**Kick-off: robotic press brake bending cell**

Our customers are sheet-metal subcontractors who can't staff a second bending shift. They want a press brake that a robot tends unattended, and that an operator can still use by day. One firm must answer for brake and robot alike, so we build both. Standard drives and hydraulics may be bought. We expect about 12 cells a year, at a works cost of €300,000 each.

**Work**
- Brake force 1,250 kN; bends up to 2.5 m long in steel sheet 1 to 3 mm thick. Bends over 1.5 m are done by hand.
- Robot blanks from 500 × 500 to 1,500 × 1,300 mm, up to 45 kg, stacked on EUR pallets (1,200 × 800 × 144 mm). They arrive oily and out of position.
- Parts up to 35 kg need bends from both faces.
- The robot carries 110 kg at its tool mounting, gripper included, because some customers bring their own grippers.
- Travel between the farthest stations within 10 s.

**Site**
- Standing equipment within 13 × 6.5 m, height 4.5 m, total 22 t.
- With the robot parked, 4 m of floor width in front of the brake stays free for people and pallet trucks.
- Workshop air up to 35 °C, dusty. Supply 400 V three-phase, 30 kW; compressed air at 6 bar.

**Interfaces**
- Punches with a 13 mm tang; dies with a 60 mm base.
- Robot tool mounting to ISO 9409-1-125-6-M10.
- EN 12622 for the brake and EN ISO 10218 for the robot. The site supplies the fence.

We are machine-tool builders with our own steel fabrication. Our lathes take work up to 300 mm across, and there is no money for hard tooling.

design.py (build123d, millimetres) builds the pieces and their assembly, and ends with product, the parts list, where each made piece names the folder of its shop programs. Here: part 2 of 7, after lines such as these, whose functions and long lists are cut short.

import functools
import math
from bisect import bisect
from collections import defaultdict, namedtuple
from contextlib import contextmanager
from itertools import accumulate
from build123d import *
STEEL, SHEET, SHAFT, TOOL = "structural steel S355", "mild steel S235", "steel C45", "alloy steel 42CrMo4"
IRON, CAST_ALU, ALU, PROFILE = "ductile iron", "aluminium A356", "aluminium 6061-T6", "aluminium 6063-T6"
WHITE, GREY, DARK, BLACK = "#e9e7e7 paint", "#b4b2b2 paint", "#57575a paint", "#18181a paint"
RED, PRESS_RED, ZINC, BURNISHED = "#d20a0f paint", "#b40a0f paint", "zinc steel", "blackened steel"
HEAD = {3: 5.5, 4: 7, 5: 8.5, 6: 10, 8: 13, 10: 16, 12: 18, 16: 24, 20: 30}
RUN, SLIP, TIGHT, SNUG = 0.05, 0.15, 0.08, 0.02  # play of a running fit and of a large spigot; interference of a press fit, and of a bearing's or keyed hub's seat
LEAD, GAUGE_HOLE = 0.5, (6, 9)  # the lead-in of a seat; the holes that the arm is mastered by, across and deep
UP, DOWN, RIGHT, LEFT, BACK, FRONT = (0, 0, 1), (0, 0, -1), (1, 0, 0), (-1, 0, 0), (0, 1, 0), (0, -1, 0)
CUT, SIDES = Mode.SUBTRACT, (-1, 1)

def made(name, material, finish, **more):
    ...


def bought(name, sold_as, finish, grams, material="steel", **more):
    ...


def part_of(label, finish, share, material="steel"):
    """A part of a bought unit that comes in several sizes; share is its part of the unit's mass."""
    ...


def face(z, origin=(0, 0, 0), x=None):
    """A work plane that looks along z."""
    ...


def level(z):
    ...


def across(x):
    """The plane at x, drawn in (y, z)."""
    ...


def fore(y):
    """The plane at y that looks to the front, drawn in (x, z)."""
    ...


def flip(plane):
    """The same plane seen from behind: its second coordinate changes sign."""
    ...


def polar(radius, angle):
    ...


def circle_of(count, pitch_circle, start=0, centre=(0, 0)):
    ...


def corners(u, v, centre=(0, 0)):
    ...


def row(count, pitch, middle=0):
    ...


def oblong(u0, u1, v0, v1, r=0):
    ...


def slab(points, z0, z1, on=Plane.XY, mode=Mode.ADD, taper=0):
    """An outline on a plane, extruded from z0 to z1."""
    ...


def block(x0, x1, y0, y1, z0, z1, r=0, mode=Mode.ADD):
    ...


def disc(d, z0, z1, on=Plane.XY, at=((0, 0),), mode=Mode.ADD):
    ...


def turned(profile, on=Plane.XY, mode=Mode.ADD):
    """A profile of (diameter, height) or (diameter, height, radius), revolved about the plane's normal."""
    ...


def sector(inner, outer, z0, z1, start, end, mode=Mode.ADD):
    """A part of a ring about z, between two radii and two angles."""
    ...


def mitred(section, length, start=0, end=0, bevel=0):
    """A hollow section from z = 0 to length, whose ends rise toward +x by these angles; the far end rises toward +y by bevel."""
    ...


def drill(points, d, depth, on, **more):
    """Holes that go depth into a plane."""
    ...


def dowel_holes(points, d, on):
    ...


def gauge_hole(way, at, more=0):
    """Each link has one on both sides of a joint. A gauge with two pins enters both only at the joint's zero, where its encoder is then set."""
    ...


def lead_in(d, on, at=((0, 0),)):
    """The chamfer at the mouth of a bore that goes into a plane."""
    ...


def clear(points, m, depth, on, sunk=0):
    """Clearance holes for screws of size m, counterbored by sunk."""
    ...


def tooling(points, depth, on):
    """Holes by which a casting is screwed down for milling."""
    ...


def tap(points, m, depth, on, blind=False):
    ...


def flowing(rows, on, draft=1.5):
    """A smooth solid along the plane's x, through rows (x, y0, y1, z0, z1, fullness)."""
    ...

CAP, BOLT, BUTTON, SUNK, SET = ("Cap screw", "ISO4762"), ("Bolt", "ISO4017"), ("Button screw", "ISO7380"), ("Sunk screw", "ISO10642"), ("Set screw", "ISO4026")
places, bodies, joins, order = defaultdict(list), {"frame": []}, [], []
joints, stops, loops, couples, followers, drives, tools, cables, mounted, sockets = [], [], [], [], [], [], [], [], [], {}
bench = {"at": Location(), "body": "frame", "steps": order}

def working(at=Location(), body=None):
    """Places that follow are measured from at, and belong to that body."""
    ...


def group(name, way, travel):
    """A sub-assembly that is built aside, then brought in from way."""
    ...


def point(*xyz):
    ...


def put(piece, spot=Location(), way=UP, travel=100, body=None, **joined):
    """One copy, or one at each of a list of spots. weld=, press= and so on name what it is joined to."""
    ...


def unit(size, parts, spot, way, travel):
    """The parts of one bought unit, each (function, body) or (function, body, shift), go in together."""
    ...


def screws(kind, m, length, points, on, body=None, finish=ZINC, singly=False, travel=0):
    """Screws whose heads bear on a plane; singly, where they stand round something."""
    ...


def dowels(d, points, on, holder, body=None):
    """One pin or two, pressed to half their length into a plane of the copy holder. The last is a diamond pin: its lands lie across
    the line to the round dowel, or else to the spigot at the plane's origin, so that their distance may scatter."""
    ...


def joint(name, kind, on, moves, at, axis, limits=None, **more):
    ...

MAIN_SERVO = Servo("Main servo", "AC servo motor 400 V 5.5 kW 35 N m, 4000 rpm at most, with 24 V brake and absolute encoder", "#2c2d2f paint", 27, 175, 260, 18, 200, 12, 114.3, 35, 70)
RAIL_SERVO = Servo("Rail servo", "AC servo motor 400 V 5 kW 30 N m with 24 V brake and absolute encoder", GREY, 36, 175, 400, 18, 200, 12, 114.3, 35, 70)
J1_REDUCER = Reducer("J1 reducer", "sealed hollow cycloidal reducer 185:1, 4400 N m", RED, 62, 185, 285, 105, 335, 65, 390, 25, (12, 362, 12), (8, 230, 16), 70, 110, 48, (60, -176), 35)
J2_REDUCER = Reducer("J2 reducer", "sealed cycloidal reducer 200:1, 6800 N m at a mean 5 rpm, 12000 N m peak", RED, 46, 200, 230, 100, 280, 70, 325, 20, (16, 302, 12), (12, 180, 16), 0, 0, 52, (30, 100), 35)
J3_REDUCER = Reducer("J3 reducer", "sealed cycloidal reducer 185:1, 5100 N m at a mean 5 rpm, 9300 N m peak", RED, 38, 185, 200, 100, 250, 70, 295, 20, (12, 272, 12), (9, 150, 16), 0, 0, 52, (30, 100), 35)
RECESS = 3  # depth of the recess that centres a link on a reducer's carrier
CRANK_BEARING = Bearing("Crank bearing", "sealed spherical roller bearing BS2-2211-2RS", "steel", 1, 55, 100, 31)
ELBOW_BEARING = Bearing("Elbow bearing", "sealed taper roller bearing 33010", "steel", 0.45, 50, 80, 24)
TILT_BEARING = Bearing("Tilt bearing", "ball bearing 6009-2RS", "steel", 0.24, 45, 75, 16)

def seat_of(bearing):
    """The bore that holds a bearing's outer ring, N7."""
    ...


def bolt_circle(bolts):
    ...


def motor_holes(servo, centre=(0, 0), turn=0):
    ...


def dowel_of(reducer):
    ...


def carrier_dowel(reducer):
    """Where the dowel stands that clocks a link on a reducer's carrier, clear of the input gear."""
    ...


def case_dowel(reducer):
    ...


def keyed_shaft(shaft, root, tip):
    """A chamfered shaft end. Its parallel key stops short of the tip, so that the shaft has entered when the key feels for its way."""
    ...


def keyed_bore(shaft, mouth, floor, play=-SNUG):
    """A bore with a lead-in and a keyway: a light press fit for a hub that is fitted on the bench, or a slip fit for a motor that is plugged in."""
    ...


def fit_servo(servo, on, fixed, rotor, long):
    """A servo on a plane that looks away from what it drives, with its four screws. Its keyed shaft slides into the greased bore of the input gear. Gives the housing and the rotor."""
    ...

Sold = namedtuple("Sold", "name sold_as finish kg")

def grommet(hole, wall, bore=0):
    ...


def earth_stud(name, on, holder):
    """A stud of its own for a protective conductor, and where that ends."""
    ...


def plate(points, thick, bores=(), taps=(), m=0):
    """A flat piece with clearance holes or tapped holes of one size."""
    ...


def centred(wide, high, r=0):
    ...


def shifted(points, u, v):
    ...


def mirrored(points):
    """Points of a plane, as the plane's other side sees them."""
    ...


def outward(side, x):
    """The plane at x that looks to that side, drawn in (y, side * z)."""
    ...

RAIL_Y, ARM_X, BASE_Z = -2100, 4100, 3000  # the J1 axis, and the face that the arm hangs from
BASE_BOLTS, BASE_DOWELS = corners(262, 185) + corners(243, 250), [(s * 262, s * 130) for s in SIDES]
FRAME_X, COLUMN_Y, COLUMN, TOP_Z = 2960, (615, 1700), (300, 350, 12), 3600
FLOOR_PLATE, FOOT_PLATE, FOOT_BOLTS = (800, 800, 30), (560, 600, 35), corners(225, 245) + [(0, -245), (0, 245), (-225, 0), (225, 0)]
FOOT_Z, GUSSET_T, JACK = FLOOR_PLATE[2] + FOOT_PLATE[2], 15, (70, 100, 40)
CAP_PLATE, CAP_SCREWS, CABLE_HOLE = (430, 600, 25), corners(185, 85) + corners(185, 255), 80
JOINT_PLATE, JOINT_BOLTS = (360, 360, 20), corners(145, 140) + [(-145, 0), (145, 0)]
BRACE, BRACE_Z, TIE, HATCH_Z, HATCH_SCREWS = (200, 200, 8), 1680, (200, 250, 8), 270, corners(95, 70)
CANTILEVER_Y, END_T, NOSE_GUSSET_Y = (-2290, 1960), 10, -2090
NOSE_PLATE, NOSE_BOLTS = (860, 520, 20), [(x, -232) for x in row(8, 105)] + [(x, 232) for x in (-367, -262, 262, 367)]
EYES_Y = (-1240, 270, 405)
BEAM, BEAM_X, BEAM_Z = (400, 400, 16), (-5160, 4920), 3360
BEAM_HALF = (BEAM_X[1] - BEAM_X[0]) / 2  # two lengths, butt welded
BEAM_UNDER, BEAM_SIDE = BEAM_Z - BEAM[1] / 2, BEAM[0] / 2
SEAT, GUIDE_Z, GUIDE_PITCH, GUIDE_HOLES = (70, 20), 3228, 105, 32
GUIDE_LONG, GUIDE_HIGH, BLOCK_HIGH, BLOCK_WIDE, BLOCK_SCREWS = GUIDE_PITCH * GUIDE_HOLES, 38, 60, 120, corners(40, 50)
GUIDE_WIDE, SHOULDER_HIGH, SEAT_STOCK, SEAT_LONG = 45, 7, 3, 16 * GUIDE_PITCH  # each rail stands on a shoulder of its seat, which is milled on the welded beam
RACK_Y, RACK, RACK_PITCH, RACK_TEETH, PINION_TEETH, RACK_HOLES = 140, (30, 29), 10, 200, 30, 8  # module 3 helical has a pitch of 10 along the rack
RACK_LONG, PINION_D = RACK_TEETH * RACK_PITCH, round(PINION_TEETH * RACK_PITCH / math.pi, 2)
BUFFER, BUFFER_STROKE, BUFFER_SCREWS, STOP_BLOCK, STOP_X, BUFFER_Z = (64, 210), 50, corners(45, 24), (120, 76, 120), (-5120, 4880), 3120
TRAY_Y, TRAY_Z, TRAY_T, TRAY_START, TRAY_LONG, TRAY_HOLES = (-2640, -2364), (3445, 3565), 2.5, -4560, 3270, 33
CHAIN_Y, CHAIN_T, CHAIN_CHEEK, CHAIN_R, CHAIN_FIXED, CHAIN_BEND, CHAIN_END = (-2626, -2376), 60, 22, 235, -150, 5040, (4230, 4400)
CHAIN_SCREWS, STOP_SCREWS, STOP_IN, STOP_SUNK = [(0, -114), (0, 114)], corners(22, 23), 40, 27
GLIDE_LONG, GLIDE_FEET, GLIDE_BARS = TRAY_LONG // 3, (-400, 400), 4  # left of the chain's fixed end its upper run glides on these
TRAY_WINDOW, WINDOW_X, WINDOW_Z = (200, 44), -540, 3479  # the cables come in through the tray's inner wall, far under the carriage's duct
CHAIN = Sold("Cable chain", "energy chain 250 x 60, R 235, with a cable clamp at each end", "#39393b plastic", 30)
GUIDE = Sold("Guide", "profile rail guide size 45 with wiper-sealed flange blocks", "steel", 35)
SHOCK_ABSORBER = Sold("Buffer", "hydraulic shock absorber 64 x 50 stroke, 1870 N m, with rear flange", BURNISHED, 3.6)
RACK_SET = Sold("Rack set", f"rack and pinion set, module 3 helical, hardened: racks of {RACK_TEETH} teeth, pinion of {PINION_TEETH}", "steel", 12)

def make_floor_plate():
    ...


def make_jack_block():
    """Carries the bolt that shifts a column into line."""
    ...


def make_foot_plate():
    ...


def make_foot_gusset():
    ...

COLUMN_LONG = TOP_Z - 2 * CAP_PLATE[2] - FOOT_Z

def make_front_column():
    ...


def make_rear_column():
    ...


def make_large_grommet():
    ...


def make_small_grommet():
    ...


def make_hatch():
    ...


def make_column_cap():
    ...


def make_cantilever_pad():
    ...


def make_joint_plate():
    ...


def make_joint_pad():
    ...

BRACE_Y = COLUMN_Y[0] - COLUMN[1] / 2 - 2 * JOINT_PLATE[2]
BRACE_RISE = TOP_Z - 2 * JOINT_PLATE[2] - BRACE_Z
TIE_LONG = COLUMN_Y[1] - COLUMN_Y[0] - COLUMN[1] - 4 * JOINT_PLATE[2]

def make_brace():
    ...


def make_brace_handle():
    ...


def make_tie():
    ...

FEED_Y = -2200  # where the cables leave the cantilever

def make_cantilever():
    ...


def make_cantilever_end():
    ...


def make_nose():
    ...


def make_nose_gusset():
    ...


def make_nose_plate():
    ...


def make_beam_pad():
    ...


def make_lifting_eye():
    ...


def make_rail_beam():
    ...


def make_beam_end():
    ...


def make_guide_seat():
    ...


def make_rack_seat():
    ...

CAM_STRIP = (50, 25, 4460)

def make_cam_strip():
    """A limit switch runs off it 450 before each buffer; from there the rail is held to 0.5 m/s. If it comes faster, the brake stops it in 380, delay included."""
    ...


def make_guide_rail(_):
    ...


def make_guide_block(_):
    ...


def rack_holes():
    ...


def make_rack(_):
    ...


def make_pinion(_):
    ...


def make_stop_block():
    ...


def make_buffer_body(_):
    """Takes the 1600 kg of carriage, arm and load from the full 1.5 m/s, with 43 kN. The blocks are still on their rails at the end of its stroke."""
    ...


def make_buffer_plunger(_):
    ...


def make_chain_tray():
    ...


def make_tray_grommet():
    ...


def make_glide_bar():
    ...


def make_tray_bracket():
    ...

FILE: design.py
def build_frame(x):
    wide, deep = COLUMN[0] / 2, COLUMN[1] / 2
    for y, column_kind in zip(COLUMN_Y, (make_front_column, make_rear_column)):
        front = column_kind is make_front_column
        with working((x, y, 0)):
            mounted.append(floor := put(make_floor_plate))
            jacks = [face(way, (-way[0] * (FOOT_PLATE[0] / 2 + 20 + JACK[2]) + way[1] * 120, -way[1] * (FOOT_PLATE[1] / 2 + 20 + JACK[2]) + way[0] * 120, FLOOR_PLATE[2]), (-way[1], way[0], 0)) for way in (RIGHT, LEFT, BACK, FRONT)]
            put(make_jack_block, jacks, weld=floor)
            with group("column", UP, 200):
                foot = put(make_foot_plate, level(FLOOR_PLATE[2]))
                column = put(column_kind, level(FOOT_Z), weld=foot)
                for way, half, off in ((RIGHT, wide, 125), (LEFT, wide, 125), (BACK, deep, 100), (FRONT, deep, 100)):
                    side = Vector(way[1], -way[0], 0)
                    spots = [face(tuple(side), tuple(Vector(way) * half + side * (s * off - GUSSET_T / 2) + Vector(0, 0, FOOT_Z)), way) for s in SIDES]
                    if front and way is RIGHT:
                        spots = [Pos(0, -s * 23, 0) * spot.location for s, spot in zip(SIDES, spots)]  # beside the hatch
                    put(make_foot_gusset, spots, way, weld=[foot, column])
                put(make_column_cap, level(FOOT_Z + COLUMN_LONG), weld=column)
                for s in (SIDES if front else (-1,)):
                    put(make_joint_pad, face((0, s, 0), (0, s * deep, BRACE_Z)), (0, s, 0), weld=column)
                put(make_lifting_eye, face(RIGHT, (wide, -30 if front else 60, 920 if front else 2400)), RIGHT, weld=column)
                put(make_lifting_eye, face(FRONT, (0, -deep, 980 if front else 2990)), FRONT, weld=column)
            screws(BOLT, 24, 60, FOOT_BOLTS, level(FOOT_Z), singly=True, travel=330)
            for jack in jacks:
                screws(BOLT, 20, 70, [(0, -20)], flip(jack).offset(10))
            if front:
                hatch = face(RIGHT, (wide, 0, HATCH_Z))
                put(make_hatch, hatch, RIGHT)
                screws(BUTTON, 8, 12, HATCH_SCREWS, hatch.offset(3), travel=200)
                put(make_large_grommet, face(BACK, (0, deep, HATCH_Z + 80)), BACK, 200, press=column)
                if x > 0:
                    earth_stud("gantry earth", face(BACK, (0, deep, HATCH_Z - 80)), column)
    with working((x, 0, 0)):
        start = COLUMN_Y[0] + deep + 2 * JOINT_PLATE[2]
        ends = [face(BACK, (0, start, BRACE_Z)), face(FRONT, (0, start + TIE_LONG, BRACE_Z))]
        with group("tie", RIGHT, 400):
            tie = put(make_tie, ends[0])
            for end in ends:
                put(make_joint_plate, end.offset(-JOINT_PLATE[2]), tuple(-end.z_dir), weld=tie)
        for end in ends:
            screws(BOLT, 20, 40, JOINT_BOLTS, end, singly=True, travel=250)
        middle = TOP_Z + deep
        with group("cantilever", UP, 300):
            beam = put(make_cantilever, face(BACK, (0, CANTILEVER_Y[0], middle)))
            put(make_cantilever_pad, [(0, y, TOP_Z - CAP_PLATE[2]) for y in COLUMN_Y], DOWN, weld=beam)
            put(make_joint_pad, (0, BRACE_Y - BRACE_RISE, TOP_Z - JOINT_PLATE[2]), DOWN, weld=beam)
            under = put(make_nose_plate, (0, RAIL_Y, TOP_Z - NOSE_PLATE[2]), DOWN, weld=beam)
            put(make_nose, face(FRONT, (0, CANTILEVER_Y[0], TOP_Z)), FRONT, weld=[beam, under])
            put(make_nose_gusset, [face((0, -s, 0), (s * wide, NOSE_GUSSET_Y + s * GUSSET_T / 2, TOP_Z), (s, 0, 0)) for s in SIDES], weld=[beam, under])
            put(make_cantilever_end, face(BACK, (0, CANTILEVER_Y[1], middle)), BACK, weld=beam)
            put(make_lifting_eye, [face(UP, (0, y, TOP_Z + COLUMN[1]), BACK) for y in EYES_Y], weld=beam)
            put(make_large_grommet, face(LEFT, (-wide, FEED_Y, middle - 90)), LEFT, 300, press=beam)
        for y in COLUMN_Y:
            screws(BOLT, 20, 45, CAP_SCREWS, face(DOWN, (0, y, FOOT_Z + COLUMN_LONG)))
        ends = [face(FRONT, (0, BRACE_Y, BRACE_Z)), face(DOWN, (0, BRACE_Y - BRACE_RISE, BRACE_Z + BRACE_RISE))]
        with group("brace", (0, -1, -1), 300):
            brace = put(make_brace, slope := face((0, -1, 1), (0, BRACE_Y, BRACE_Z), (0, 1, 1)))
            for end in ends:
                put(make_joint_plate, end.offset(-JOINT_PLATE[2]), tuple(-end.z_dir), weld=brace)
            put(make_brace_handle, face(RIGHT, tuple(slope.from_local_coords((BRACE[0] / 2, 0, 1380)) - Vector(10, 0, 0)), (0, 1, -1)), (0, 1, 1), weld=brace)
        for end in ends:
            screws(BOLT, 20, 40, JOINT_BOLTS, end)


def guide_face(side, x=0):
    """The face that a profile rail lies on."""
    return face((0, side, 0), (x, RAIL_Y + side * (BEAM_SIDE + SEAT[1]), GUIDE_Z))


def build_gantry():
    for side in SIDES:
        build_frame(side * FRAME_X)
    middle, starts = sum(BEAM_X) / 2, [BEAM_X[0], BEAM_X[0] + BEAM_HALF]
    with group("rail", DOWN, 300):
        halves = [put(make_rail_beam, face(RIGHT, (starts[0], RAIL_Y, BEAM_Z)))]
        halves.append(put(make_rail_beam, face(LEFT, (BEAM_X[1], RAIL_Y, BEAM_Z), FRONT), RIGHT, weld=halves[0]))
        for side, start, half in zip(SIDES, starts, halves):
            put(make_beam_end, face((side, 0, 0), (middle + side * BEAM_HALF, RAIL_Y, BEAM_Z)), (side, 0, 0), weld=half)
            put(make_beam_pad, (side * FRAME_X, RAIL_Y, BEAM_Z + BEAM[1] / 2), weld=half)
            for s in SIDES:
                for x in row(round(BEAM_HALF / SEAT_LONG), SEAT_LONG, start + BEAM_HALF / 2):
                    put(make_guide_seat, face((s, 0, 0), (x, RAIL_Y + s * BEAM_SIDE, GUIDE_Z), DOWN), (0, s, 0), weld=half)
            put(make_cam_strip, face(RIGHT, (middle + (side - 1) / 2 * CAM_STRIP[2], RAIL_Y - RACK_Y, BEAM_UNDER), FRONT), DOWN, weld=half)
        for x in row(5, RACK_LONG, middle):
            put(make_rack_seat, face(RIGHT, (x, RAIL_Y + RACK_Y, BEAM_UNDER), FRONT), DOWN, weld=halves if x == middle else halves[x > middle])
        for start in [TRAY_START + k * TRAY_LONG for k in range(3)]:
            spots = row(3, 1200, start + TRAY_LONG / 2 - 150)
            brackets = [put(make_tray_bracket, (x, RAIL_Y - BEAM_SIDE, TRAY_Z[0] - 10), FRONT, weld=halves[x > middle]) for x in spots]
            tray = put(make_chain_tray, face(RIGHT, (start, TRAY_Y[0], TRAY_Z[0])), weld=brackets)
            if start < WINDOW_X < start + TRAY_LONG:
                put(make_tray_grommet, face(BACK, (WINDOW_X, TRAY_Y[1], WINDOW_Z)), BACK, 20, press=tray)
        with working((0, sum(CHAIN_Y) / 2, 0)):
            for k in range(GLIDE_BARS):
                x = TRAY_START + (k + 0.5) * GLIDE_LONG
                put(make_glide_bar, [(x, y, CHAIN_FLOOR) for _, y in CHAIN_SCREWS], travel=130)
                screws(BUTTON, 6, 16, [p for u in GLIDE_FEET for p in shifted(CHAIN_SCREWS, x + u, 0)], face(DOWN, (0, 0, TRAY_Z[0])))
        under = face(DOWN, (0, RAIL_Y + RACK_Y, BEAM_UNDER - SEAT[1]))
        for x in row(5, RACK_LONG, middle):
            unit(RACK_SET, [(make_rack, "frame")], under * Pos(x, 0), DOWN, 50)
            screws(CAP, 8, 35, shifted(rack_holes(), x, 0), under.offset(RACK[1] - 9))
        for side in SIDES:
            for x in row(3, GUIDE_LONG, middle):
                unit(GUIDE, [(make_guide_rail, "frame")], guide_face(side, x), (0, side, 0), 60)
                screws(CAP, 12, 35, [(u, 0) for u in row(GUIDE_HOLES, GUIDE_PITCH)], guide_face(side, x).offset(GUIDE_HIGH - 17), finish=BURNISHED)
    for side in SIDES:
        screws(BOLT, 20, 40, NOSE_BOLTS, face(UP, (side * FRAME_X, RAIL_Y, TOP_Z)))


# ================================================================ the carriage, measured from the J1 axis
CARRIAGE_X, CARRIAGE_HALF, ADAPTER_T, CARRIAGE_T = (-520, 690), 450, 45, 30
CARRIAGE_Z = BASE_Z + ADAPTER_T
DECK_Z, BEARER, END_BAR = CARRIAGE_Z + CARRIAGE_T, (80, 55), (280, 50, 30)
BLOCKS_X, BRACKET, BRACKET_SCREWS = (-400, 570), (146, 240, 60), (-50, 50)
BRACKET_Y, LEDGE, LEDGE_Z = BEAM_SIDE + SEAT[1] + BLOCK_HIGH, 10, GUIDE_Z + BLOCK_WIDE // 2 - DECK_Z - BEARER[1]
SPINE_X, ADAPTER_SCREWS, ADAPTER_DOWELS = (-160, 330), corners(150, 210) + corners(270, 80), [(s * 215, s * 150) for s in SIDES]
DROP_AT, DROP_D, INLET_AT, INLET_D = (78, -385), 60, (50, -440), 130  # where the cables leave the duct, and where they slope into it
GEARBOX_AT, GEARBOX_Z, GEARBOX_HALF, GEARBOX_SCREWS, GEARBOX_PILOT = (490, RACK_Y + RACK[0] / 2 + PINION_D / 2), 2925, 100, corners(100, 100), 110
GREASER_AT, GREASER_SCREWS, GREASE_HOLE = (470, 10), [(0, -52), (0, 52)], (345, 100)
LIMITS, LIMIT_SCREWS, LIMIT_HIGH = [(x, -RACK_Y) for x in BLOCKS_X], [(0, -28), (0, 28)], 54  # they pass 6 under the cam strip, within half their range
DUCT, DUCT_PATH = (70, 220, 6), [(-400, DECK_Z), (-607, DECK_Z + 207), (-607, 3565), (-557, 3615), (-270, 3615)]
TUCKED = {"J2": -45, "J3": 45, "J5": -90, "J1": -90}  # the pose in which the arm clears every station
GEARBOX = Sold("Rail gearbox", "right-angle planetary gearbox 10:1, 400 N m rated, 640 N m peak", "#c3c2c2 paint", 25)
RAIL_RANGE = (STOP_X[0] + STOP_BLOCK[2] + BUFFER[1] - ARM_X - SPINE_X[0], STOP_X[1] - STOP_BLOCK[2] - BUFFER[1] - ARM_X - SPINE_X[1])


def bracket_screws():
    return [(x + u, s * (BRACKET_Y + BRACKET[2] / 2)) for x in BLOCKS_X for u in BRACKET_SCREWS for s in SIDES]


@made("Carriage plate", STEEL, "#8e1218 paint")
def make_carriage_plate():
    with BuildPart() as flat:
        plate(oblong(*CARRIAGE_X, -CARRIAGE_HALF, CARRIAGE_HALF, 10), CARRIAGE_T, ADAPTER_SCREWS, m=16)
        drill(bracket_screws(), HEAD[16] + 2, CARRIAGE_T, level(CARRIAGE_T))  # the heads bear on the bearers, whose holes let each block find its rail
        drill([GREASE_HOLE], 20, CARRIAGE_T, level(CARRIAGE_T))
        tap([p for at in LIMITS for p in shifted(LIMIT_SCREWS, *at)], 5, 10, level(CARRIAGE_T), blind=True)
        disc(DROP_D, 0, CARRIAGE_T, at=[DROP_AT], mode=CUT)
        disc(GEARBOX_PILOT + 3, 0, CARRIAGE_T, at=[GEARBOX_AT], mode=CUT)
        tap(mirrored(shifted(GEARBOX_SCREWS, *GEARBOX_AT)), 12, CARRIAGE_T, flip(Plane.XY))
        tap(mirrored(shifted(GREASER_SCREWS, *GREASER_AT)), 8, CARRIAGE_T, flip(Plane.XY))
        dowel_holes(mirrored(ADAPTER_DOWELS), 16, flip(Plane.XY))
    return flat.part


@made("Bearer", STEEL, "#2a2a2c paint")
def make_bearer():
    start = CARRIAGE_X[0] + END_BAR[2]
    with BuildPart() as bar:
        block(-BEARER[0] / 2, BEARER[0] / 2, 0, BEARER[1], 0, CARRIAGE_X[1] - END_BAR[2] - start)
        clear([(0, start - b - u) for b in BLOCKS_X for u in BRACKET_SCREWS], 16, BEARER[1], face(BACK, (0, BEARER[1], 0)))
    return bar.part


@made("Spine", STEEL, "#2a2a2c paint")
def make_spine():
    """Stiffens the carriage, and strikes the buffers."""
    with BuildPart() as bar:
        block(-25, 25, 0, 70, 0, SPINE_X[1] - SPINE_X[0])
    return bar.part


@made("End bar", STEEL, "#d4545c paint")
def make_end_bar():
    with BuildPart() as flat:
        plate(centred(*END_BAR[:2]), END_BAR[2], taps=[(-70, 0), (70, 0)], m=16)
    return flat.part


@made("Adapter plate", STEEL, "#b9c0c2 paint")
def make_adapter_plate():
    with BuildPart() as flat:
        plate([(-305, -305, 20), (-210, -305), (-210, -435, 20), (210, -435, 20), (210, -305), (305, -305, 20), (305, 305, 20), (-305, 305, 20)], ADAPTER_T, taps=BASE_BOLTS, m=20)
        tap(ADAPTER_SCREWS, 16, ADAPTER_T, level(ADAPTER_T))
        drill([DROP_AT], DROP_D, ADAPTER_T, level(ADAPTER_T))
        dowel_holes(ADAPTER_DOWELS, 16, level(ADAPTER_T))
        dowel_holes(mirrored(BASE_DOWELS), 16, flip(Plane.XY))
    return flat.part


@made("Block bracket", STEEL, GREY)
def make_block_bracket():
    """Its ledge lies on the guide block, so that the carriage doesn't hang by friction."""
    wide, high, thick = BRACKET
    with BuildPart() as flat:
        slab([(-wide / 2, 0), (wide / 2, 0), (wide / 2, high, 10), (-wide / 2, high, 10)], 0, LEDGE + thick)
        block(-wide / 2, wide / 2, 0, LEDGE_Z, 0, LEDGE, mode=CUT)
        clear(shifted(BLOCK_SCREWS, 0, LEDGE_Z - BLOCK_WIDE / 2), 12, thick, level(LEDGE + thick), sunk=15)
        tap([(u, LEDGE + thick / 2) for u in BRACKET_SCREWS], 16, 30, fore(0), blind=True)
    return flat.part


@part_of("body", None, 0.77, "aluminium")
def make_gearbox_body(_):
    half, down = GEARBOX_HALF, GEARBOX_Z - CARRIAGE_Z
    with BuildPart() as case:
        block(-120, 120, -120, 120, -18, 0, 15)
        block(-80, 80, -80, 80, down - 100, -18, 12)
        slab(shifted(centred(175, 175, 16), 0, down), 75, half, Plane.YZ)
        disc(GEARBOX_PILOT, 0, 20)
        disc(120, -84, 84, fore(0), [(0, down)])
        disc(40 + 2 * RUN, down + 20, 20, mode=CUT)
        disc(100 + 2 * RUN, down + 40 - RUN, -30 + RUN, mode=CUT)
        disc(52 + 2 * RUN, -24 - RUN, half, Plane.YZ, [(0, down)], CUT)
        disc(58 + 2 * RUN, -RUN, 24 + RUN, Plane.YZ, [(0, down)], CUT)
        disc(RAIL_SERVO.pilot, half - 5, half, Plane.YZ, [(0, down)], CUT)
        clear(GEARBOX_SCREWS, 12, 18, flip(level(-18)))
        tap(motor_holes(RAIL_SERVO, (0, down)), 12, 25, across(half))
    return case.part


@part_of("output", "steel", 0.18)
def make_gearbox_output(_):
    down, top = GEARBOX_Z - CARRIAGE_Z, BEAM_UNDER - SEAT[1] - RACK[1] - CARRIAGE_Z
    with BuildPart() as shaft:
        disc(40, down + 29.3, top)
        disc(100, down + 40, -30)
        keyed_shaft(35, top, top + RACK[1] - 2)
        tap([(0, 0)], 12, 26, level(top + RACK[1] - 2), blind=True)
    return shaft.part


@part_of("input", "steel", 0.05)
def make_gearbox_input(_):
    with BuildPart() as shaft:
        disc(52, -24, GEARBOX_HALF - 8)
        disc(58, 0, 24)
        keyed_bore(RAIL_SERVO.shaft, GEARBOX_HALF - 8, GEARBOX_HALF - RAIL_SERVO.reach - 2, RUN)
    return shaft.part


@bought("Greaser", "electric lubricator 24 V, 400 cm3, for the rack", "#d8d8d8 plastic", 1500, "PA6-GF30")
def make_greaser():
    with BuildPart() as greaser:
        block(-40, 40, -62, 62, 0, 10, 10)
        turned([(0, 10), (64, 10), (64, 95), (88, 95), (88, 120), (82, 120), (82, 245, 8), (0, 245)])
        clear(GREASER_SCREWS, 8, 10, level(10))
    return greaser.part


@bought("Limit switch", "inductive safety switch 24 V, 40 x 40 x 54, range 15", "#d9b400 plastic", 220, "PBT-GF30")
def make_limit_switch():
    with BuildPart() as switch:
        block(-20, 20, -20, 20, 0, LIMIT_HIGH, 3)
        block(-10, 10, -34, 34, 0, 5, 4)
        clear(LIMIT_SCREWS, 5, 5, level(5))
    return switch.part


def duct_legs():
    """Each straight of the duct: its start, its direction, its length, and the mitres of its ends."""
    points = [Vector(0, *p) for p in DUCT_PATH]
    ways = [Vector(UP), *((b - a).normalized() for a, b in zip(points, points[1:]))]
    slant = [math.degrees(math.atan2(-w.Y, w.Z)) for w in ways]
    bends = [slant[1], *((b - a) / 2 for a, b in zip(slant[1:], slant[2:])), 0]
    return [(points[k], ways[k + 1], (points[k + 1] - points[k]).length, -bends[k], bends[k + 1]) for k in range(len(points) - 1)]


DUCT_TOP = face(LEFT, (-DUCT[0] / 2, 0, sum(CHAIN_Y) / 2 - RAIL_Y - DUCT_PATH[3][0]), FRONT)
INLET_SPOT = (INLET_AT[0] - DROP_AT[0], INLET_AT[1] + RAIL_Y - sum(CHAIN_Y) / 2)


def duct_leg(k):
    with BuildPart() as leg:
        mitred(DUCT, *duct_legs()[k][2:])
        if k == 0:
            drill([(0, 120)], 40, DUCT[2], fore(-DUCT[1] / 2))  # for the rail motor's cable
        if k == 3:
            disc(INLET_D, 0, -DUCT[2], DUCT_TOP, [INLET_SPOT], CUT)
            tooling([(75, y) for y in row(2, 150)], DUCT[0], DUCT_TOP)
            tap([(CHAIN_END[0] + 40 - ARM_X - DROP_AT[0], y) for _, y in CHAIN_SCREWS], 6, DUCT[2], DUCT_TOP)
    return leg.part


@made("Duct foot", STEEL, "#3a3a3c paint")
def make_duct_foot():
    return duct_leg(0)


@made("Duct riser", STEEL, BLACK)
def make_duct_riser():
    return duct_leg(1)


@made("Duct knee", STEEL, "#3a3a3c paint")
def make_duct_knee():
    return duct_leg(2)


@made("Duct head", STEEL, "#3a3a3c paint")
def make_duct_head():
    return duct_leg(3)


@made("Duct end", STEEL, "#3a3a3c paint")
def make_duct_end():
    with BuildPart() as flat:
        plate(centred(*DUCT[:2], 2 * DUCT[2]), 3)
    return flat.part


@bought("Duct grommet", "push-in grommet 130", "black rubber", 35, "rubber EPDM")
def make_duct_grommet():
    return grommet(INLET_D, DUCT[2])


CHAIN_FLOOR, CHAIN_HALF = TRAY_Z[0] + TRAY_T, (CHAIN_Y[1] - CHAIN_Y[0]) / 2


@part_of("lying run", None, 0.8, "PA6")
def make_chain_run(_):  # its links are drawn as one band
    with BuildPart() as run:
        block(CHAIN_FIXED, CHAIN_BEND + 160, -CHAIN_HALF, CHAIN_HALF, CHAIN_FLOOR, CHAIN_FLOOR + CHAIN_T)
        block(CHAIN_FIXED, CHAIN_BEND + 160, CHAIN_CHEEK - CHAIN_HALF, CHAIN_HALF - CHAIN_CHEEK, CHAIN_FLOOR + 6, CHAIN_FLOOR + CHAIN_T, mode=CUT)
        tap(shifted(CHAIN_SCREWS, CHAIN_FIXED + 40, 0), 6, 16, face(DOWN, (0, 0, CHAIN_FLOOR)), blind=True)
    return run.part

@part_of("loop", None, 0.2, "PA6")
def make_chain_loop(_):  # it is drawn as one band that goes with the carriage
    top = DUCT_PATH[-1][1] + DUCT[0] / 2 + CHAIN_T / 2
    centre, knee = Vector(CHAIN_BEND, CHAIN_FLOOR + CHAIN_T / 2 + CHAIN_R), Vector(CHAIN_END[1], top)
    reach = knee - centre
    leaves = math.degrees(math.atan2(reach.Y, reach.X) - math.acos(CHAIN_R / reach.length)) % 360
    with BuildPart() as loop:
        for half, wide, mode in ((CHAIN_T / 2, CHAIN_HALF, Mode.ADD), (CHAIN_T / 2 - 5, CHAIN_HALF - CHAIN_CHEEK, CUT)):
            with BuildSketch(Plane.XZ):
                with BuildLine():
                    for s in SIDES:
                        arc = CenterArc(centre, CHAIN_R + s * half, -90, leaves + 90)
                        Polyline(arc @ 1, (knee.X - s * half * math.tan(math.radians(leaves - 90) / 2), top + s * half), (CHAIN_END[0], top + s * half))
                    Line((CHAIN_BEND, centre.Y - CHAIN_R - half), (CHAIN_BEND, centre.Y - CHAIN_R + half))
                    Line((CHAIN_END[0], top - half), (CHAIN_END[0], top + half))
                make_face()
            extrude(amount=wide, both=True, mode=mode)
        split(bisect_by=level(CHAIN_FLOOR + CHAIN_T + 1))
        clear(shifted(CHAIN_SCREWS, CHAIN_END[0] + 40, 0), 6, CHAIN_T, level(top + CHAIN_T / 2), sunk=DUCT[2])
    return loop.part


def build_carriage():
    with working((ARM_X, 0, 0), "carriage"):
        for side in SIDES:
            for x in BLOCKS_X:
                unit(GUIDE, [(make_guide_block, "carriage")], guide_face(side, x), RIGHT, 1400)
                spot = face((0, side, 0), (x, RAIL_Y + side * (BRACKET_Y - LEDGE), DECK_Z + BEARER[1]), (-side, 0, 0))
                put(make_block_bracket, spot, (0, side, 0))
                screws(CAP, 12, 60, BLOCK_SCREWS, guide_face(side, x).offset(BLOCK_HIGH + BRACKET[2] - 15))
    with working((ARM_X, RAIL_Y, 0), "carriage"):
        with group("carriage", DOWN, 60):
            deck = put(make_carriage_plate, level(CARRIAGE_Z))
            put(make_bearer, [face(RIGHT, (CARRIAGE_X[0] + END_BAR[2], s * (BRACKET_Y + BRACKET[2] / 2), DECK_Z)) for s in SIDES], weld=deck)
            put(make_spine, face(RIGHT, (SPINE_X[0], 0, DECK_Z)), weld=deck)
            put(make_end_bar, [face(RIGHT, (x, s * (CARRIAGE_HALF - END_BAR[0] / 2 - 10), DECK_Z + END_BAR[1] / 2)) for x in (CARRIAGE_X[0], CARRIAGE_X[1] - END_BAR[2]) for s in SIDES], weld=deck)
            last = deck
            for leg, (start, way, *_) in zip((make_duct_foot, make_duct_riser, make_duct_knee, make_duct_head), duct_legs()):
                last = put(leg, face(tuple(way), (DROP_AT[0], start.Y, start.Z), (0, way.Z, -way.Y)), tuple(way), weld=last)
            put(make_duct_end, face(BACK, (DROP_AT[0], *DUCT_PATH[-1]), UP), BACK, weld=last)
            put(make_duct_grommet, (*INLET_AT, DUCT_PATH[-1][1] + DUCT[0] / 2), press=last)
            for at in LIMITS:
                put(make_limit_switch, (*at, DECK_Z))
                screws(CAP, 5, 12, shifted(LIMIT_SCREWS, *at), level(DECK_Z + 5), singly=True)
            start, way = duct_legs()[0][:2]
            put(make_small_grommet, face(RIGHT, tuple(start + way * 120 + Vector(DROP_AT[0] + DUCT[1] / 2, 0, 0))), RIGHT, press="Duct foot-1")
            dowels(16, mirrored(ADAPTER_DOWELS), flip(level(CARRIAGE_Z)), deck)
            adapter = put(make_adapter_plate, level(BASE_Z), DOWN)
            dowels(16, mirrored(BASE_DOWELS), flip(level(BASE_Z)), adapter)
            screws(CAP, 16, 65, ADAPTER_SCREWS, level(DECK_Z))
        bench["steps"][-1] = {"put": bench["steps"][-1]["put"], "path": [[0, 0, -8], [2000, 0, 0]]}
        screws(CAP, 16, 75, bracket_screws(), face(DOWN, (0, 0, DECK_Z)), travel=120)
        centre, rack_z = (*GEARBOX_AT, CARRIAGE_Z), BEAM_UNDER - SEAT[1] - RACK[1]
        with group("gearbox", DOWN, 130):
            gearing = unit(GEARBOX, [(make_gearbox_output, "pinion"), (make_gearbox_input, "rail rotor", face(RIGHT, (0, 0, GEARBOX_Z - CARRIAGE_Z))), (make_gearbox_body, "carriage")], centre, DOWN, 130)[:2]
            pinion = unit(RACK_SET, [(make_pinion, "pinion")], (*GEARBOX_AT, rack_z), UP, 40)[0]
            put(make_pin_washer, (*GEARBOX_AT, rack_z + RACK[1] - 1), body="pinion")  # holds the pinion against its teeth's thrust
            screws(CAP, 12, 30, [GEARBOX_AT], level(rack_z + RACK[1] - 1 + PIN_WASHER[2]), "pinion")
        screws(CAP, 12, 40, GEARBOX_SCREWS, face(DOWN, centre).offset(18))
        joins.append([pinion, gearing[0], "press"])
        motor = fit_servo(RAIL_SERVO, face(RIGHT, (GEARBOX_AT[0] + GEARBOX_HALF, GEARBOX_AT[1], GEARBOX_Z)), "carriage", "rail rotor", 40)
        put(make_greaser, face(DOWN, (*GREASER_AT, CARRIAGE_Z)), DOWN)
        screws(CAP, 8, 25, GREASER_SCREWS, face(DOWN, (*GREASER_AT, CARRIAGE_Z - 10)))
        joints.insert(0, {"name": "rail", "type": "slide", "on": "frame", "moves": "carriage", "at": point(0, -BEAM_SIDE - 40, GUIDE_Z), "axis": list(RIGHT), "range": list(RAIL_RANGE), "after": TUCKED})
        joint("pinion", "hinge", "carriage", "pinion", centre, UP)
    couples.append({"follows": "pinion", "drive": "rail", "ratio": -360 / (math.pi * PINION_D), "between": [pinion, "Rack set rack-5"], "unit": True})
    couples.append({"follows": "rail rotor", "drive": "pinion", "ratio": 10, "between": [gearing[1], gearing[0]], "unit": True})
    drives.append({"joint": "rail", "by": motor, "rated": 5500, "peak": 12000, "speed": 1500, "brake": True})
    stops.extend({"joint": "rail", "at": end, "between": ["Spine-1", f"Buffer plunger-{k}"]} for k, end in enumerate(RAIL_RANGE, 1))
    for side, x in zip(SIDES, STOP_X):
        inward = face((-side, 0, 0), (x, RAIL_Y, BUFFER_Z), (0, -side, 0))
        with group("end stop", (side, 0, 0), 450):
            put(make_stop_block, inward)
            unit(SHOCK_ABSORBER, [(make_buffer_body, "frame"), (make_buffer_plunger, "frame")], inward.offset(STOP_BLOCK[2]), (-side, 0, 0), 40)
            screws(CAP, 8, 25, BUFFER_SCREWS, inward.offset(STOP_BLOCK[2] + 12), singly=True)
        screws(CAP, 16, 65, STOP_SCREWS, face(DOWN, (x - side * STOP_IN, RAIL_Y, BEAM_UNDER - STOP_BLOCK[1] + STOP_SUNK), BACK))
    with working((0, sum(CHAIN_Y) / 2, 0)):
        unit(CHAIN, [(make_chain_run, "frame")], Location(), RIGHT, 5600)
        unit(CHAIN, [(make_chain_loop, "carriage")], Location(), UP, 500)
        screws(BUTTON, 6, 16, shifted(CHAIN_SCREWS, CHAIN_FIXED + 40, 0), face(DOWN, (0, 0, TRAY_Z[0])))
        screws(CAP, 6, 65, shifted(CHAIN_SCREWS, CHAIN_END[0] + 40, 0), level(DUCT_PATH[-1][1] + DUCT[0] / 2 + CHAIN_T - DUCT[2]), "carriage")


# ================================================================ the arm
SHOULDER_OUT, SHOULDER_DROP, UPPER_ARM, CRANK, ELBOW_DROP, FOREARM, WRIST = 300, 775, 1100, 300, 250, 1340, 215
SHOULDER = (SHOULDER_OUT, -SHOULDER_DROP)
HANGING = Plane((0, 0, 0), DOWN, RIGHT)  # rows of a hanging link: (down, y0, y1, x0, x1, fullness)
AHEAD = Plane.YZ  # rows of a level link: (forward, z0, z1, x0, x1, fullness)

# base
BASE_FLANGE, BASE_FLANGE_T, BASE_CONE, BASE_DEEP, BASE_WALL, BASE_FLOOR = 580, 30, (570, 530), 182, 14, 25
BOX_HALF, BOX_REAR, BOX_DEEP, BOX_WINDOW = 200, -430, 215, (130, -165, -55)
BOX_SCREWS = [(x, z) for x in (-150, 0, 150) for z in (-183, -37)]
BOARD_SIZE, BOARD_T, BOARD_AT, BOARD_HOLES, STANDOFF = (150, 80), 2, (-85, -345), [(x, s * 35) for x in row(3, 70) for s in SIDES], 10
BOARD_PLUGS = [(-63, 22), *((x, 26) for x in row(6, 18)), (64, -22), (-64, -22)]
PLUG, PLUG_AT, PLUG_HOLES, PLUG_SOCKETS = (100, 60, 90), (90, -362), [(-60, 0), (60, 0)], [(x, s * 15) for x in row(3, 33) for s in SIDES]
PLUG_TOP, BASE_EARTH = BASE_WALL - BOX_DEEP + PLUG[2], (140, -305)
# turret
J1_FACE, TURRET_D, DECK, DRUM_BORE = -272, 390, (-368, -312), 310
J1_TURN, J1_MOTOR_Z = -66, -455
J1_MOTOR = polar(J1_REDUCER.offset, J1_TURN)
J1_OUTPUT = face(UP, (0, 0, J1_FACE), (*polar(1, J1_TURN), 0))
HUB_FACE = {1: 147, -1: -187}  # the output faces of J2 and J3
HUB_REDUCER, CHEEK_GAP, CHEEK_T, CHEEK_BOSS = {1: J2_REDUCER, -1: J3_REDUCER}, 13, 28, {1: 360, -1: 340}
CHEEK = [(-115, -320), (290, -320, 130), (400, -520, 60), (418, -650, 15), (478, -672, 10), (470, -712, 10), (400, -740), (300, -800), (150, -760)]
ROOF = [(-115, -320), (268, -320, 110), (392, -520), (366, -532), (245, DECK[0], 80), (-88, DECK[0])]  # ties both cheeks to the drum
BAND_Z, BAND_HIGH, BAND_ARC, HAUNCH = -300, 36, (-125, 55), 25
ADAPTER_FLANGE, ADAPTER_HIGH, ADAPTER_NECK, ADAPTER_ROOM = 18, 40, 246, (11, 14)
# upper arm, crank and link
ARM_ROWS = [(60, -122, 122, -74, 140, 6), (230, -120, 120, -76, 134, 6), (600, -110, 110, -76, 128, 6), (850, -92, 92, -76, 130, 6), (960, -76, 76, -112, 142, 6), (1035, -58, 58, -145, 145, 6)]
ARM_WALL, HUB_D, HUB_LEFT, HUB_ROOM, CABLE_SLOT = 12, 290, -80, (-50, 112), (0, 64)
PRONG, PRONG_D, LUG, LUG_D = (100, 150), 130, (155, 205), 150
STOP_AT, STOP_PAD, PAD_SCREWS = (-20, -215), (70, 58, 42), [(-18, 0), (18, 0)]
REAR_STOP, REAR_LUG, REAR_LUG_ROOT = -76, (165, 245, 45), (97, -672, 30)  # J2's angle where the pad meets the right cheek's lug; the lug's face from and to, along the arm, and its depth
JOURNAL_BOSS, JOURNAL_SEAT = 100, 50  # the boss that holds the crank's journal in the upper arm, across and long
CRANK_D, CRANK_RIGHT, LEVER, LEVER_D, BUSH_SEAT = 230, -86, (-130, -88), 100, 56
LINK_X, LINK_EYE, LINK_SEAT, CLIP_GROOVE = (-190, -135), 96, -147, (65, 2.15)  # DIN 472, 62 x 2
LINK_ROWS = [(20, -38, 38, -186, -139, 5), (150, -68, 28, -189, -138, 5), (380, -106, 10, -192, -138, 5), (600, -108, 6, -192, -138, 5), (720, -88, 8, -189, -138, 5), (950, -56, 24, -187, -138, 5), (1080, -38, 38, -186, -139, 5)]
# elbow and forearm
ELBOW_ROWS = [(50, -440, -95, -198, 198, 3.6), (115, -436, -98, -196, 196, 3.6), (150, -405, -112, -160, 160, 3), (195, -362, -140, -114, 114, 2.3), (254, -342, -158, -92, 92, 2)]
LEVER_ROWS = [(-300, -42, 42, -127, -91, 4), (-250, -84, 10, -131, -76, 4), (-200, -126, -18, -156, -82, 4), (-150, -160, -40, -182, -98, 4), (-60, -200, -62, -202, -124, 4), (20, -232, -72, -202, -146, 4), (80, -250, -110, -196, -160, 4)]
POCKET_FLOOR = face((-4, -1, 0), (-168, 0, 0), (-1, 4, 0))  # the lever is a channel that opens to the left, with a web of 30
LEVER_POCKET = [(-195, 66, 14), (-150, 80, 100), (-62, 108, 100), (-12, 144, 14), (-12, 194, 20), (-62, 174, 100), (-155, 134, 100), (-195, 104, 14)]
LUG_HEEL = [(-15, -112, 40), (-135, -76, 16), (-135, -49, 10), (-LUG_D / 2, -62, 36)]  # the left lug runs into the lever's top by a fillet
LEVER_ROOT, LEVER_HAUNCH = (-192, -160), [(-10, -212), (51, -243, 70), (51, -300), (70, -300), (70, -200), (-10, -200)]  # the dish's wall is thickened where the lever bears on it
DISH_FLOOR, PLATE_D, PLATE_T, PLATE_BOLTS = 125, 250, 15, (4, 222, 10)
NECK_FACE, NECK_T, ROOT_D, ROOT_BORE, ROOT_BOLTS, ROOT_DOWEL = 250, 22, 164, 116, (12, 140, 8), [(70, 0)]
TUBE_D, TUBE_WALL, TUBE_FLANGE_T, COUPLING = (146, 152), (10, 13), 32, (140, 220)
COUPLING_D, COUPLING_SCREW, COUPLING_SCREW_AT = 42, (6, 6), 68  # the set screw over the motor's key, from the coupling's front end
FOOT_SCREWS, ELBOW_HOLE, LUG_BORE, CABLE_TUBE = [(-70, 85), (70, 85)], (-40, 160), 58, (2, 690)
# wrist, from the J5 axis
J4_FACE, WRIST_REAR, WRIST_HALF, FORK_HALF, CHEEK_R = -265, -298, 140, 80, 100
CHEEK_WEB, TILT_FLOAT = 18, 1  # the left cheek's web, which carries and feeds the bearing's boss; the room behind that bearing's outer ring
ROLL_OUTPUT = face(FRONT, (0, J4_FACE, 0), UP)
WRIST_ROWS = [(WRIST_REAR, -102, 102, -102, 102, 2), (-270, -122, 122, -120, 120, 2.4), (-230, -135, 135, -133, 133, 3.2), (-175, -132, 132, -135, 135, 4), (-120, -114, 114, -135, 135, 4.5)]
CROTCH = [(-118, -50, 20), (-118, 50, 20), (-200, 152), (120, 152), (120, -152), (-200, -152)]
COVER_REAR, COVER_HIGH, COVER_WALL = -262, 40, 4
COVER_SCREWS = [(y, s * z) for y, z in ((-205, 89), (-85, 89), (63, 63)) for s in SIDES]
J5_FACE, J5_MOTOR, J5_PLATE, J5_PLATE_T, J5_PLATE_SCREWS = 75, -182, (116, 158), 8, corners(40, 70)
PULLEY_X, PULLEY_WIDE, BELT_PITCH, PULLEY_TEETH = 153, 21, 5, (30, 38)
TILT_HALF, TILT_HIGH, TILT_FRONT, TILT_ROOM, TRUNNION_SEAT = 78, 52, 118, (50, 43), 100
TILT_SEAT = TILT_BEARING.outside + SNUG  # H7: the J5 reducer locates the hand along its axis, and this bearing's outer ring floats
PLUG_WINDOW, PLUG_WAY, TILT_DOWEL = (-TILT_ROOM[0], 18, -18, 18), (14, 49), [(-69, 0)]  # over the J6 motor's socket, and the channel that the socket slides in by
J6_FACE, FLANGE_D, FLANGE_BOLTS, FLANGE_PILOT, PILOT_DEEP = 190, 160, (6, 125, 10), 80, 8  # ISO 9409-1-125-6-M10: rim 160 h8, recess 80 H7
# gripper, from the flange
CHANGER_T, HUB_PLATE, GRIP_TUBE, GRIP_BEAM = 40, (350, 150, 10), (30, 30, 2.5), (30, 50, 2.5)  # the deep tubes' welds see 14 MPa under the rated blank
GRIP_HALF, GRIP_BARS, GRIP_SPAN, INNER_HALF, INNER_SPAN = 575, (430, 95, -230, -505), (-660, 575), 160, 230
CUP_Y, CUP_HIGH, HOLDER_D, PORT_DOWN, FITTING_LONG = 150, 32, 60, 17, 18
INNER_CUPS, OUTER_CUPS = corners(INNER_HALF, 180), [(s * GRIP_HALF, z) for s in SIDES for z in (-630, 545)] + [(0, GRIP_BARS[0]), (0, GRIP_BARS[-1])]
FEED_THROUGH, PLATE_DOWELS = 90, [(0, s * FLANGE_BOLTS[1] / 2) for s in SIDES]
CHANGER = Sold("Tool changer", "tool changer ISO 9409-1-125, 150 kg, locked by spring and opened by air through its own 24 V valve, with lock sensor and air and signal feed-through", "#303033 paint", 2.4)
CUP = Sold("Suction cup", "bellows suction cup 80 with ribbed lip for oily sheet, nitrile, vulcanised on an M10 nipple with a self-closing flow valve", "#1f5fae rubber", 0.075)


def inside(rows, wall):
    return [(r[0], r[1] + wall, r[2] - wall, r[3] + wall, r[4] - wall, r[5]) for r in rows]


def hub_face(side, at=(0, 0)):
    """The output face of J2 or J3, turned so that its motor's socket looks up."""
    return face((side, 0, 0), (HUB_FACE[side], *at), (0, side, 0))


# Each casting has a form, which takes the stock that is left on its machined faces.
def base_form(stock=0):
    half, (top, bottom), (wide, low, high) = BASE_FLANGE / 2, BASE_CONE, BOX_WINDOW
    with BuildPart() as base:
        slab(oblong(-half, half, -half, half, 45), stock, -BASE_FLANGE_T)
        turned([(0, -10), (top, -10), (bottom, -BASE_DEEP, 16), (0, -BASE_DEEP)])
        disc(J1_REDUCER.flange + 10, 5 - BASE_DEEP, -BASE_DEEP - stock)
        slab([(-BOX_HALF, stock), (BOX_HALF, stock), (BOX_HALF, -10), (BOX_HALF - 12, -BOX_DEEP, 16), (12 - BOX_HALF, -BOX_DEEP, 16), (-BOX_HALF, -10)], 0, BOX_REAR + 215, fore(BOX_REAR))
        turned([(0, 10), (top - 2 * BASE_WALL, 10), (bottom - 2 * BASE_WALL, BASE_FLOOR - BASE_DEEP, 12), (0, BASE_FLOOR - BASE_DEEP)], mode=CUT)
        slab(oblong(BASE_WALL - BOX_HALF, BOX_HALF - BASE_WALL, BOX_REAR + 18, -275, 20), 10, BASE_WALL - BOX_DEEP, mode=CUT, taper=3)
        slab(oblong(-110, 110, BASE_FLOOR - BASE_DEEP + 12, 40, 20), 200, 320, Plane.XZ, CUT)
        slab(oblong(-wide, wide, low, high, 20), 10, -35, fore(BOX_REAR), CUT)
        disc(J1_REDUCER.pilot - 2 * stock, -BOX_DEEP, 0, mode=CUT)
        if not stock:
            lead_in(J1_REDUCER.pilot, flip(level(-BASE_DEEP)))
    return base.part


@made("Arm base", IRON, RED)
def make_arm_base():
    floor = level(BASE_WALL - BOX_DEEP)
    with BuildPart() as base:
        add(base_form())
        tooling(corners(155, 155), BASE_FLOOR, level(BASE_FLOOR - BASE_DEEP))
        clear(BASE_BOLTS, 20, BASE_FLANGE_T, Plane.XY)
        tap(circle_of(*J1_REDUCER.case_bolts[:2], J1_TURN + 15), 12, BASE_FLOOR, level(BASE_FLOOR - BASE_DEEP))
        tap(BOX_SCREWS, 6, 12, fore(BOX_REAR), blind=True)
        tap(shifted(BOARD_HOLES, *BOARD_AT), 3, 7, floor, blind=True)
        tap([*shifted(PLUG_HOLES, *PLUG_AT), BASE_EARTH], 5, 9.5, floor, blind=True)
        dowel_holes(BASE_DOWELS, 16, Plane.XY)
        dowel_holes(case_dowel(J1_REDUCER), dowel_of(J1_REDUCER), flip(J1_OUTPUT.offset(J1_REDUCER.seat + J1_REDUCER.thick)))
        gauge_hole(RIGHT, (BASE_CONE[1] / 2 + 3, 0, 20 - BASE_DEEP))
    return base.part


@made("Base cover", SHEET, RED)
def make_base_cover():
    with BuildPart() as cover:
        block(-170, 170, -198, -22, 0, 3, 12)
        clear(BOX_SCREWS, 6, 3, level(3))
    return cover.part


@made("Brake board", "FR4", "green")
def make_brake_board():
    """The second channel of the six brakes: switches each return for its drive or its button, reports it back, and drops the coil's current through a Zener diode."""
    with BuildPart() as board:
        slab(centred(*BOARD_SIZE, 3), 0, BOARD_T)
        disc(3.2, 0, BOARD_T, at=BOARD_HOLES, mode=CUT)
    return board.part


@bought("Standoff", "hexagon standoff M3 x 10, male and female", "brass", 2, "brass", threads=[{"male": True, "d": 3, "pitch": 0.5, "from": [0, 0, 0], "to": [0, 0, -6]}])
def make_standoff():
    with BuildPart() as standoff:
        slab(circle_of(6, 6.35), 0, STANDOFF)
        disc(3, -6, 0)
        tap([(0, 0)], 3, 6, level(STANDOFF), blind=True)
    return standoff.part


@bought("Base connector", "connector box with five keyed M23 sockets 630 V 28 A and an air coupling", "#8b8d8f paint", 600, "aluminium")
def make_base_connector():
    """The chain's cables come made up: their plugs, 27 across, are drawn through the duct one by one, and locked through the base's window."""
    with BuildPart() as plug:
        slab(centred(*PLUG[:2], 6), 0, PLUG[2])
        slab(centred(PLUG[0] + 34, 24, 6), 0, 5)
        disc(23, PLUG[2], PLUG[2] + 10, at=PLUG_SOCKETS)
        disc(18, PLUG[2], PLUG[2] + 10, at=PLUG_SOCKETS, mode=CUT)
        for x, y in PLUG_SOCKETS:
            block(x + 8, x + 10, y - 1, y + 1, PLUG[2], PLUG[2] + 10)
        clear(PLUG_HOLES, 5, 5, level(5))
    return plug.part


def rear_lug():
    """The corners that the right cheek has more than the left. They stop the upper arm's pad short of the J1 motor."""
    (near, far, deep), side = REAR_LUG, STOP_AT[0] - STOP_PAD[0] / 2
    arm = Pos(*SHOULDER) * Rot(0, 0, REAR_STOP)
    return [(*tuple((arm * Pos(y, z)).position)[:2], r) for y, z, r in ((side, -near, 0), (side, -far, 8), (side - deep, -far, 20))] + [REAR_LUG_ROOT]


def turret_form(stock=0):
    servo = MAIN_SERVO
    pad = Plane((*J1_MOTOR, 0), (*polar(1, J1_TURN), 0), UP)
    with BuildPart() as turret:
        disc(TURRET_D, J1_FACE + RECESS + stock, DECK[0])
        slab(ROOF, HUB_FACE[-1] - CHEEK_GAP - 5, HUB_FACE[1] + CHEEK_GAP + 5, Plane.YZ)
        turned([(0, DECK[1]), (DRUM_BORE - 20, DECK[1], 25), (DRUM_BORE, DECK[0]), (0, DECK[0])], mode=CUT)
        disc(120, DECK[1], J1_MOTOR_Z + 20, pad)
        slab(oblong(-servo.frame / 2, servo.frame / 2, -servo.frame / 2, servo.frame / 2, 18), J1_MOTOR_Z - stock, J1_MOTOR_Z + 28, pad)
        for side, x in HUB_FACE.items():
            out, r, boss = outward(side, x), HUB_REDUCER[side], CHEEK_BOSS[side]
            slab([(p[0], side * p[1], *p[2:]) for p in CHEEK + rear_lug() * (side > 0)], CHEEK_GAP, CHEEK_GAP + CHEEK_T, out)
            root = x + side * CHEEK_GAP
            slab([(root + side, DECK[0] + 1), (root - side * HAUNCH, DECK[0] + 1), (root - side * HAUNCH, DECK[0]), (root, DECK[0] - HAUNCH), (root + side, DECK[0] - HAUNCH)], 60, -210, Plane.XZ)
            axis = face((side, 0, 0), (x, *SHOULDER))
            turned([(0, CHEEK_GAP), (boss, CHEEK_GAP), (boss - 3, r.seat - 12, 6), (r.flange + 14, r.seat - 10), (r.flange + 10, r.seat + stock), (0, r.seat + stock)], axis)
            disc(r.pilot - 2 * stock, CHEEK_GAP, r.seat + 10, axis, mode=CUT)
            disc(r.pilot + 5, CHEEK_GAP, r.seat - 32, axis, mode=CUT)
            disc(40, CHEEK_GAP, r.seat, out, [(215, side * -445)], CUT)  # for a lifting sling
        if not stock:
            disc(J1_REDUCER.carrier, J1_FACE, 0, mode=CUT)
            disc(servo.pilot, J1_MOTOR_Z, J1_MOTOR_Z + 5, pad, mode=CUT)
            lead_in(J1_REDUCER.carrier, level(J1_FACE + RECESS))
            lead_in(servo.pilot, flip(pad.offset(J1_MOTOR_Z)))
            for side in SIDES:
                lead_in(HUB_REDUCER[side].pilot, hub_face(side, SHOULDER).offset(HUB_REDUCER[side].seat))
        disc(60, J1_MOTOR_Z - 10, 0, pad, mode=CUT)
        disc(J1_REDUCER.hollow, DECK[0], 0, mode=CUT)
        split(bisect_by=level(7 - SHOULDER_DROP - CHEEK_BOSS[-1] / 2))  # flats to stand on
    return turret.part


def band_screws():
    return [face((*polar(1, a), 0), (*polar(TURRET_D / 2, a), BAND_Z), UP) for a in (BAND_ARC[0] + 6, BAND_ARC[1] - 6)]


@made("Turret", IRON, RED)
def make_turret():
    with BuildPart() as turret:
        add(turret_form())
        tooling([(-150, 165), (110, 190), (-20, 215), (-185, -90)], 75, level(ROOF[0][1]))
        for side, x in HUB_FACE.items():
            tooling([(y, side * z) for y, z in ((120, -600), (330, -560))], CHEEK_T, outward(side, x + side * (CHEEK_GAP + CHEEK_T)))
        tap(circle_of(*J1_REDUCER.out_bolts[:2], J1_TURN + 22.5), 16, 30, level(J1_FACE), blind=True)
        tap(motor_holes(MAIN_SERVO), 12, 28, face(DOWN, (*J1_MOTOR, J1_MOTOR_Z), (*polar(1, J1_TURN), 0)))
        for side, x in HUB_FACE.items():
            tap(bolt_circle(HUB_REDUCER[side].case_bolts), 12, 26, face((side, 0, 0), (x + side * HUB_REDUCER[side].seat, *SHOULDER)), blind=True)
        for spot in band_screws():
            tap([(0, 0)], 5, 13, spot, blind=True)
        dowel_holes(carrier_dowel(J1_REDUCER), dowel_of(J1_REDUCER), J1_OUTPUT)
        gauge_hole(RIGHT, (TURRET_D / 2, 0, BAND_Z))
        for side, r in HUB_REDUCER.items():
            dowel_holes(case_dowel(r), dowel_of(r), hub_face(side, SHOULDER).offset(r.seat))
            gauge_hole((0, side, 0), (HUB_FACE[side] + side * (CHEEK_GAP + 12), SHOULDER_OUT + side * CHEEK_BOSS[side] / 2, -SHOULDER_DROP))
    return turret.part


@made("Zero band", "stainless steel 304", "stainless steel")
def make_zero_band():
    """Marks the gauge hole that J1 is set to zero by."""
    start, end = BAND_ARC
    with BuildPart() as band:
        sector(TURRET_D / 2, TURRET_D / 2 + 1.5, BAND_Z - BAND_HIGH / 2, BAND_Z + BAND_HIGH / 2, start, end)
        for spot in band_screws():
            clear([(0, 0)], 5, 4, spot.offset(2))
        drill([(0, BAND_Z)], GAUGE_HOLE[0] + 2, 4, across(TURRET_D / 2 + 2))
    return band.part


def adapter_profile(r):
    high, neck, (seat, room) = ADAPTER_HIGH, ADAPTER_NECK, ADAPTER_ROOM
    return [(r.pilot + 1, 0), (r.flange - 2, 0), (r.flange - 1, 0.5), (r.flange - 1, ADAPTER_FLANGE - 1), (r.flange - 3, ADAPTER_FLANGE), (neck, ADAPTER_FLANGE), (neck, high - 2), (neck - 4, high),
            (MAIN_SERVO.pilot + 1, high), (MAIN_SERVO.pilot, high - 0.5), (MAIN_SERVO.pilot, room), (J3_REDUCER.carrier + 16, room), (J3_REDUCER.carrier + 16, seat), (r.pilot, seat), (r.pilot, 0.5)]


def motor_adapter(reducer):
    with BuildPart() as adapter:
        turned(adapter_profile(reducer))
        clear(bolt_circle(reducer.case_bolts), 12, ADAPTER_FLANGE, level(ADAPTER_FLANGE))
        tap(motor_holes(MAIN_SERVO), 12, ADAPTER_HIGH - ADAPTER_ROOM[1], level(ADAPTER_HIGH))
    return adapter.part


@made("J2 adapter", ALU, RED)
def make_j2_adapter():
    return motor_adapter(J2_REDUCER)


@made("J3 adapter", ALU, RED)
def make_j3_adapter():
    return motor_adapter(J3_REDUCER)


def upper_arm_room():
    """The core: the hub's hollow with the cable slot, and the shank's, open toward the elbow."""
    rows = inside(ARM_ROWS[:4], ARM_WALL) + [(960, -62, 62, -94, 110, 6), (1060, -42, 42, -96, 96, 6)]
    boss = HUB_LEFT + JOURNAL_SEAT
    with BuildPart() as room:
        add(flowing(rows, HANGING))
        slab(oblong(-40, 40, 60 - UPPER_ARM, 108 - UPPER_ARM, 15), 22 - PRONG[1], PRONG[1] - 22, Plane.YZ)  # cores out the prongs' roots
        turned([(0, boss), (JOURNAL_BOSS, boss, 5), (JOURNAL_BOSS, HUB_ROOM[0], 10), (HUB_D - 32, HUB_ROOM[0], 10), (HUB_D - 32, HUB_ROOM[1], 10), (0, HUB_ROOM[1])], Plane.YZ)
        slab([(0, 0), polar(200, 10), polar(220, 60), polar(220, 110), polar(220, 160), polar(200, 202)], *CABLE_SLOT, Plane.YZ)
    return room.part


def upper_arm_skin(stock=0):
    right, elbow = HUB_FACE[1] + RECESS, (0, -UPPER_ARM)
    with BuildPart() as arm:
        add(flowing(ARM_ROWS, HANGING))
        turned([(0, HUB_LEFT - stock), (JOURNAL_BOSS, HUB_LEFT - stock), (JOURNAL_BOSS, HUB_LEFT + 2), (HUB_D - 6, HUB_LEFT + 2, 10), (HUB_D, 30), (HUB_D - 7, right, 8), (0, right)], Plane.YZ)
        disc(HUB_D - 23, right - 1, right + stock, Plane.YZ)
        for side in SIDES:
            slab([(-PRONG_D / 2, side * (elbow[1] - PRONG_D / 2), PRONG_D / 2 - 1), (PRONG_D / 2, side * (elbow[1] - PRONG_D / 2), PRONG_D / 2 - 1), (PRONG_D / 2, side * (elbow[1] + 125), 30), (-PRONG_D / 2, side * (elbow[1] + 125), 30)],
                 PRONG[0], PRONG[1] + stock, outward(side, 0))
        slab(shifted(oblong(-40, 40, -34, 34, 10), *STOP_AT), 110, 138, Plane.YZ, taper=3)
    return arm.part

def upper_arm_form(stock=0):
    elbow, b = [(0, -UPPER_ARM)], ELBOW_BEARING
    with BuildPart() as arm:
        add(upper_arm_skin(stock))
        add(upper_arm_room(), mode=CUT)
        disc(b.outside - 10, -PRONG[1] - 10, PRONG[1] + 10, Plane.YZ, elbow, CUT)
        disc(CRANK_BEARING.bore - 2 * stock, HUB_LEFT - 10, 0, Plane.YZ, mode=CUT)
        if not stock:
            disc(J2_REDUCER.carrier, HUB_FACE[1], HUB_FACE[1] + RECESS, Plane.YZ, mode=CUT)
            lead_in(J2_REDUCER.carrier, across(HUB_FACE[1] + RECESS))
            lead_in(CRANK_BEARING.bore, outward(-1, HUB_LEFT))
            for side in SIDES:
                disc(seat_of(b), side * (PRONG[1] - b.wide), side * PRONG[1], Plane.YZ, elbow, CUT)
                lead_in(seat_of(b), face((side, 0, 0), (side * PRONG[1], *elbow[0])))
    return arm.part
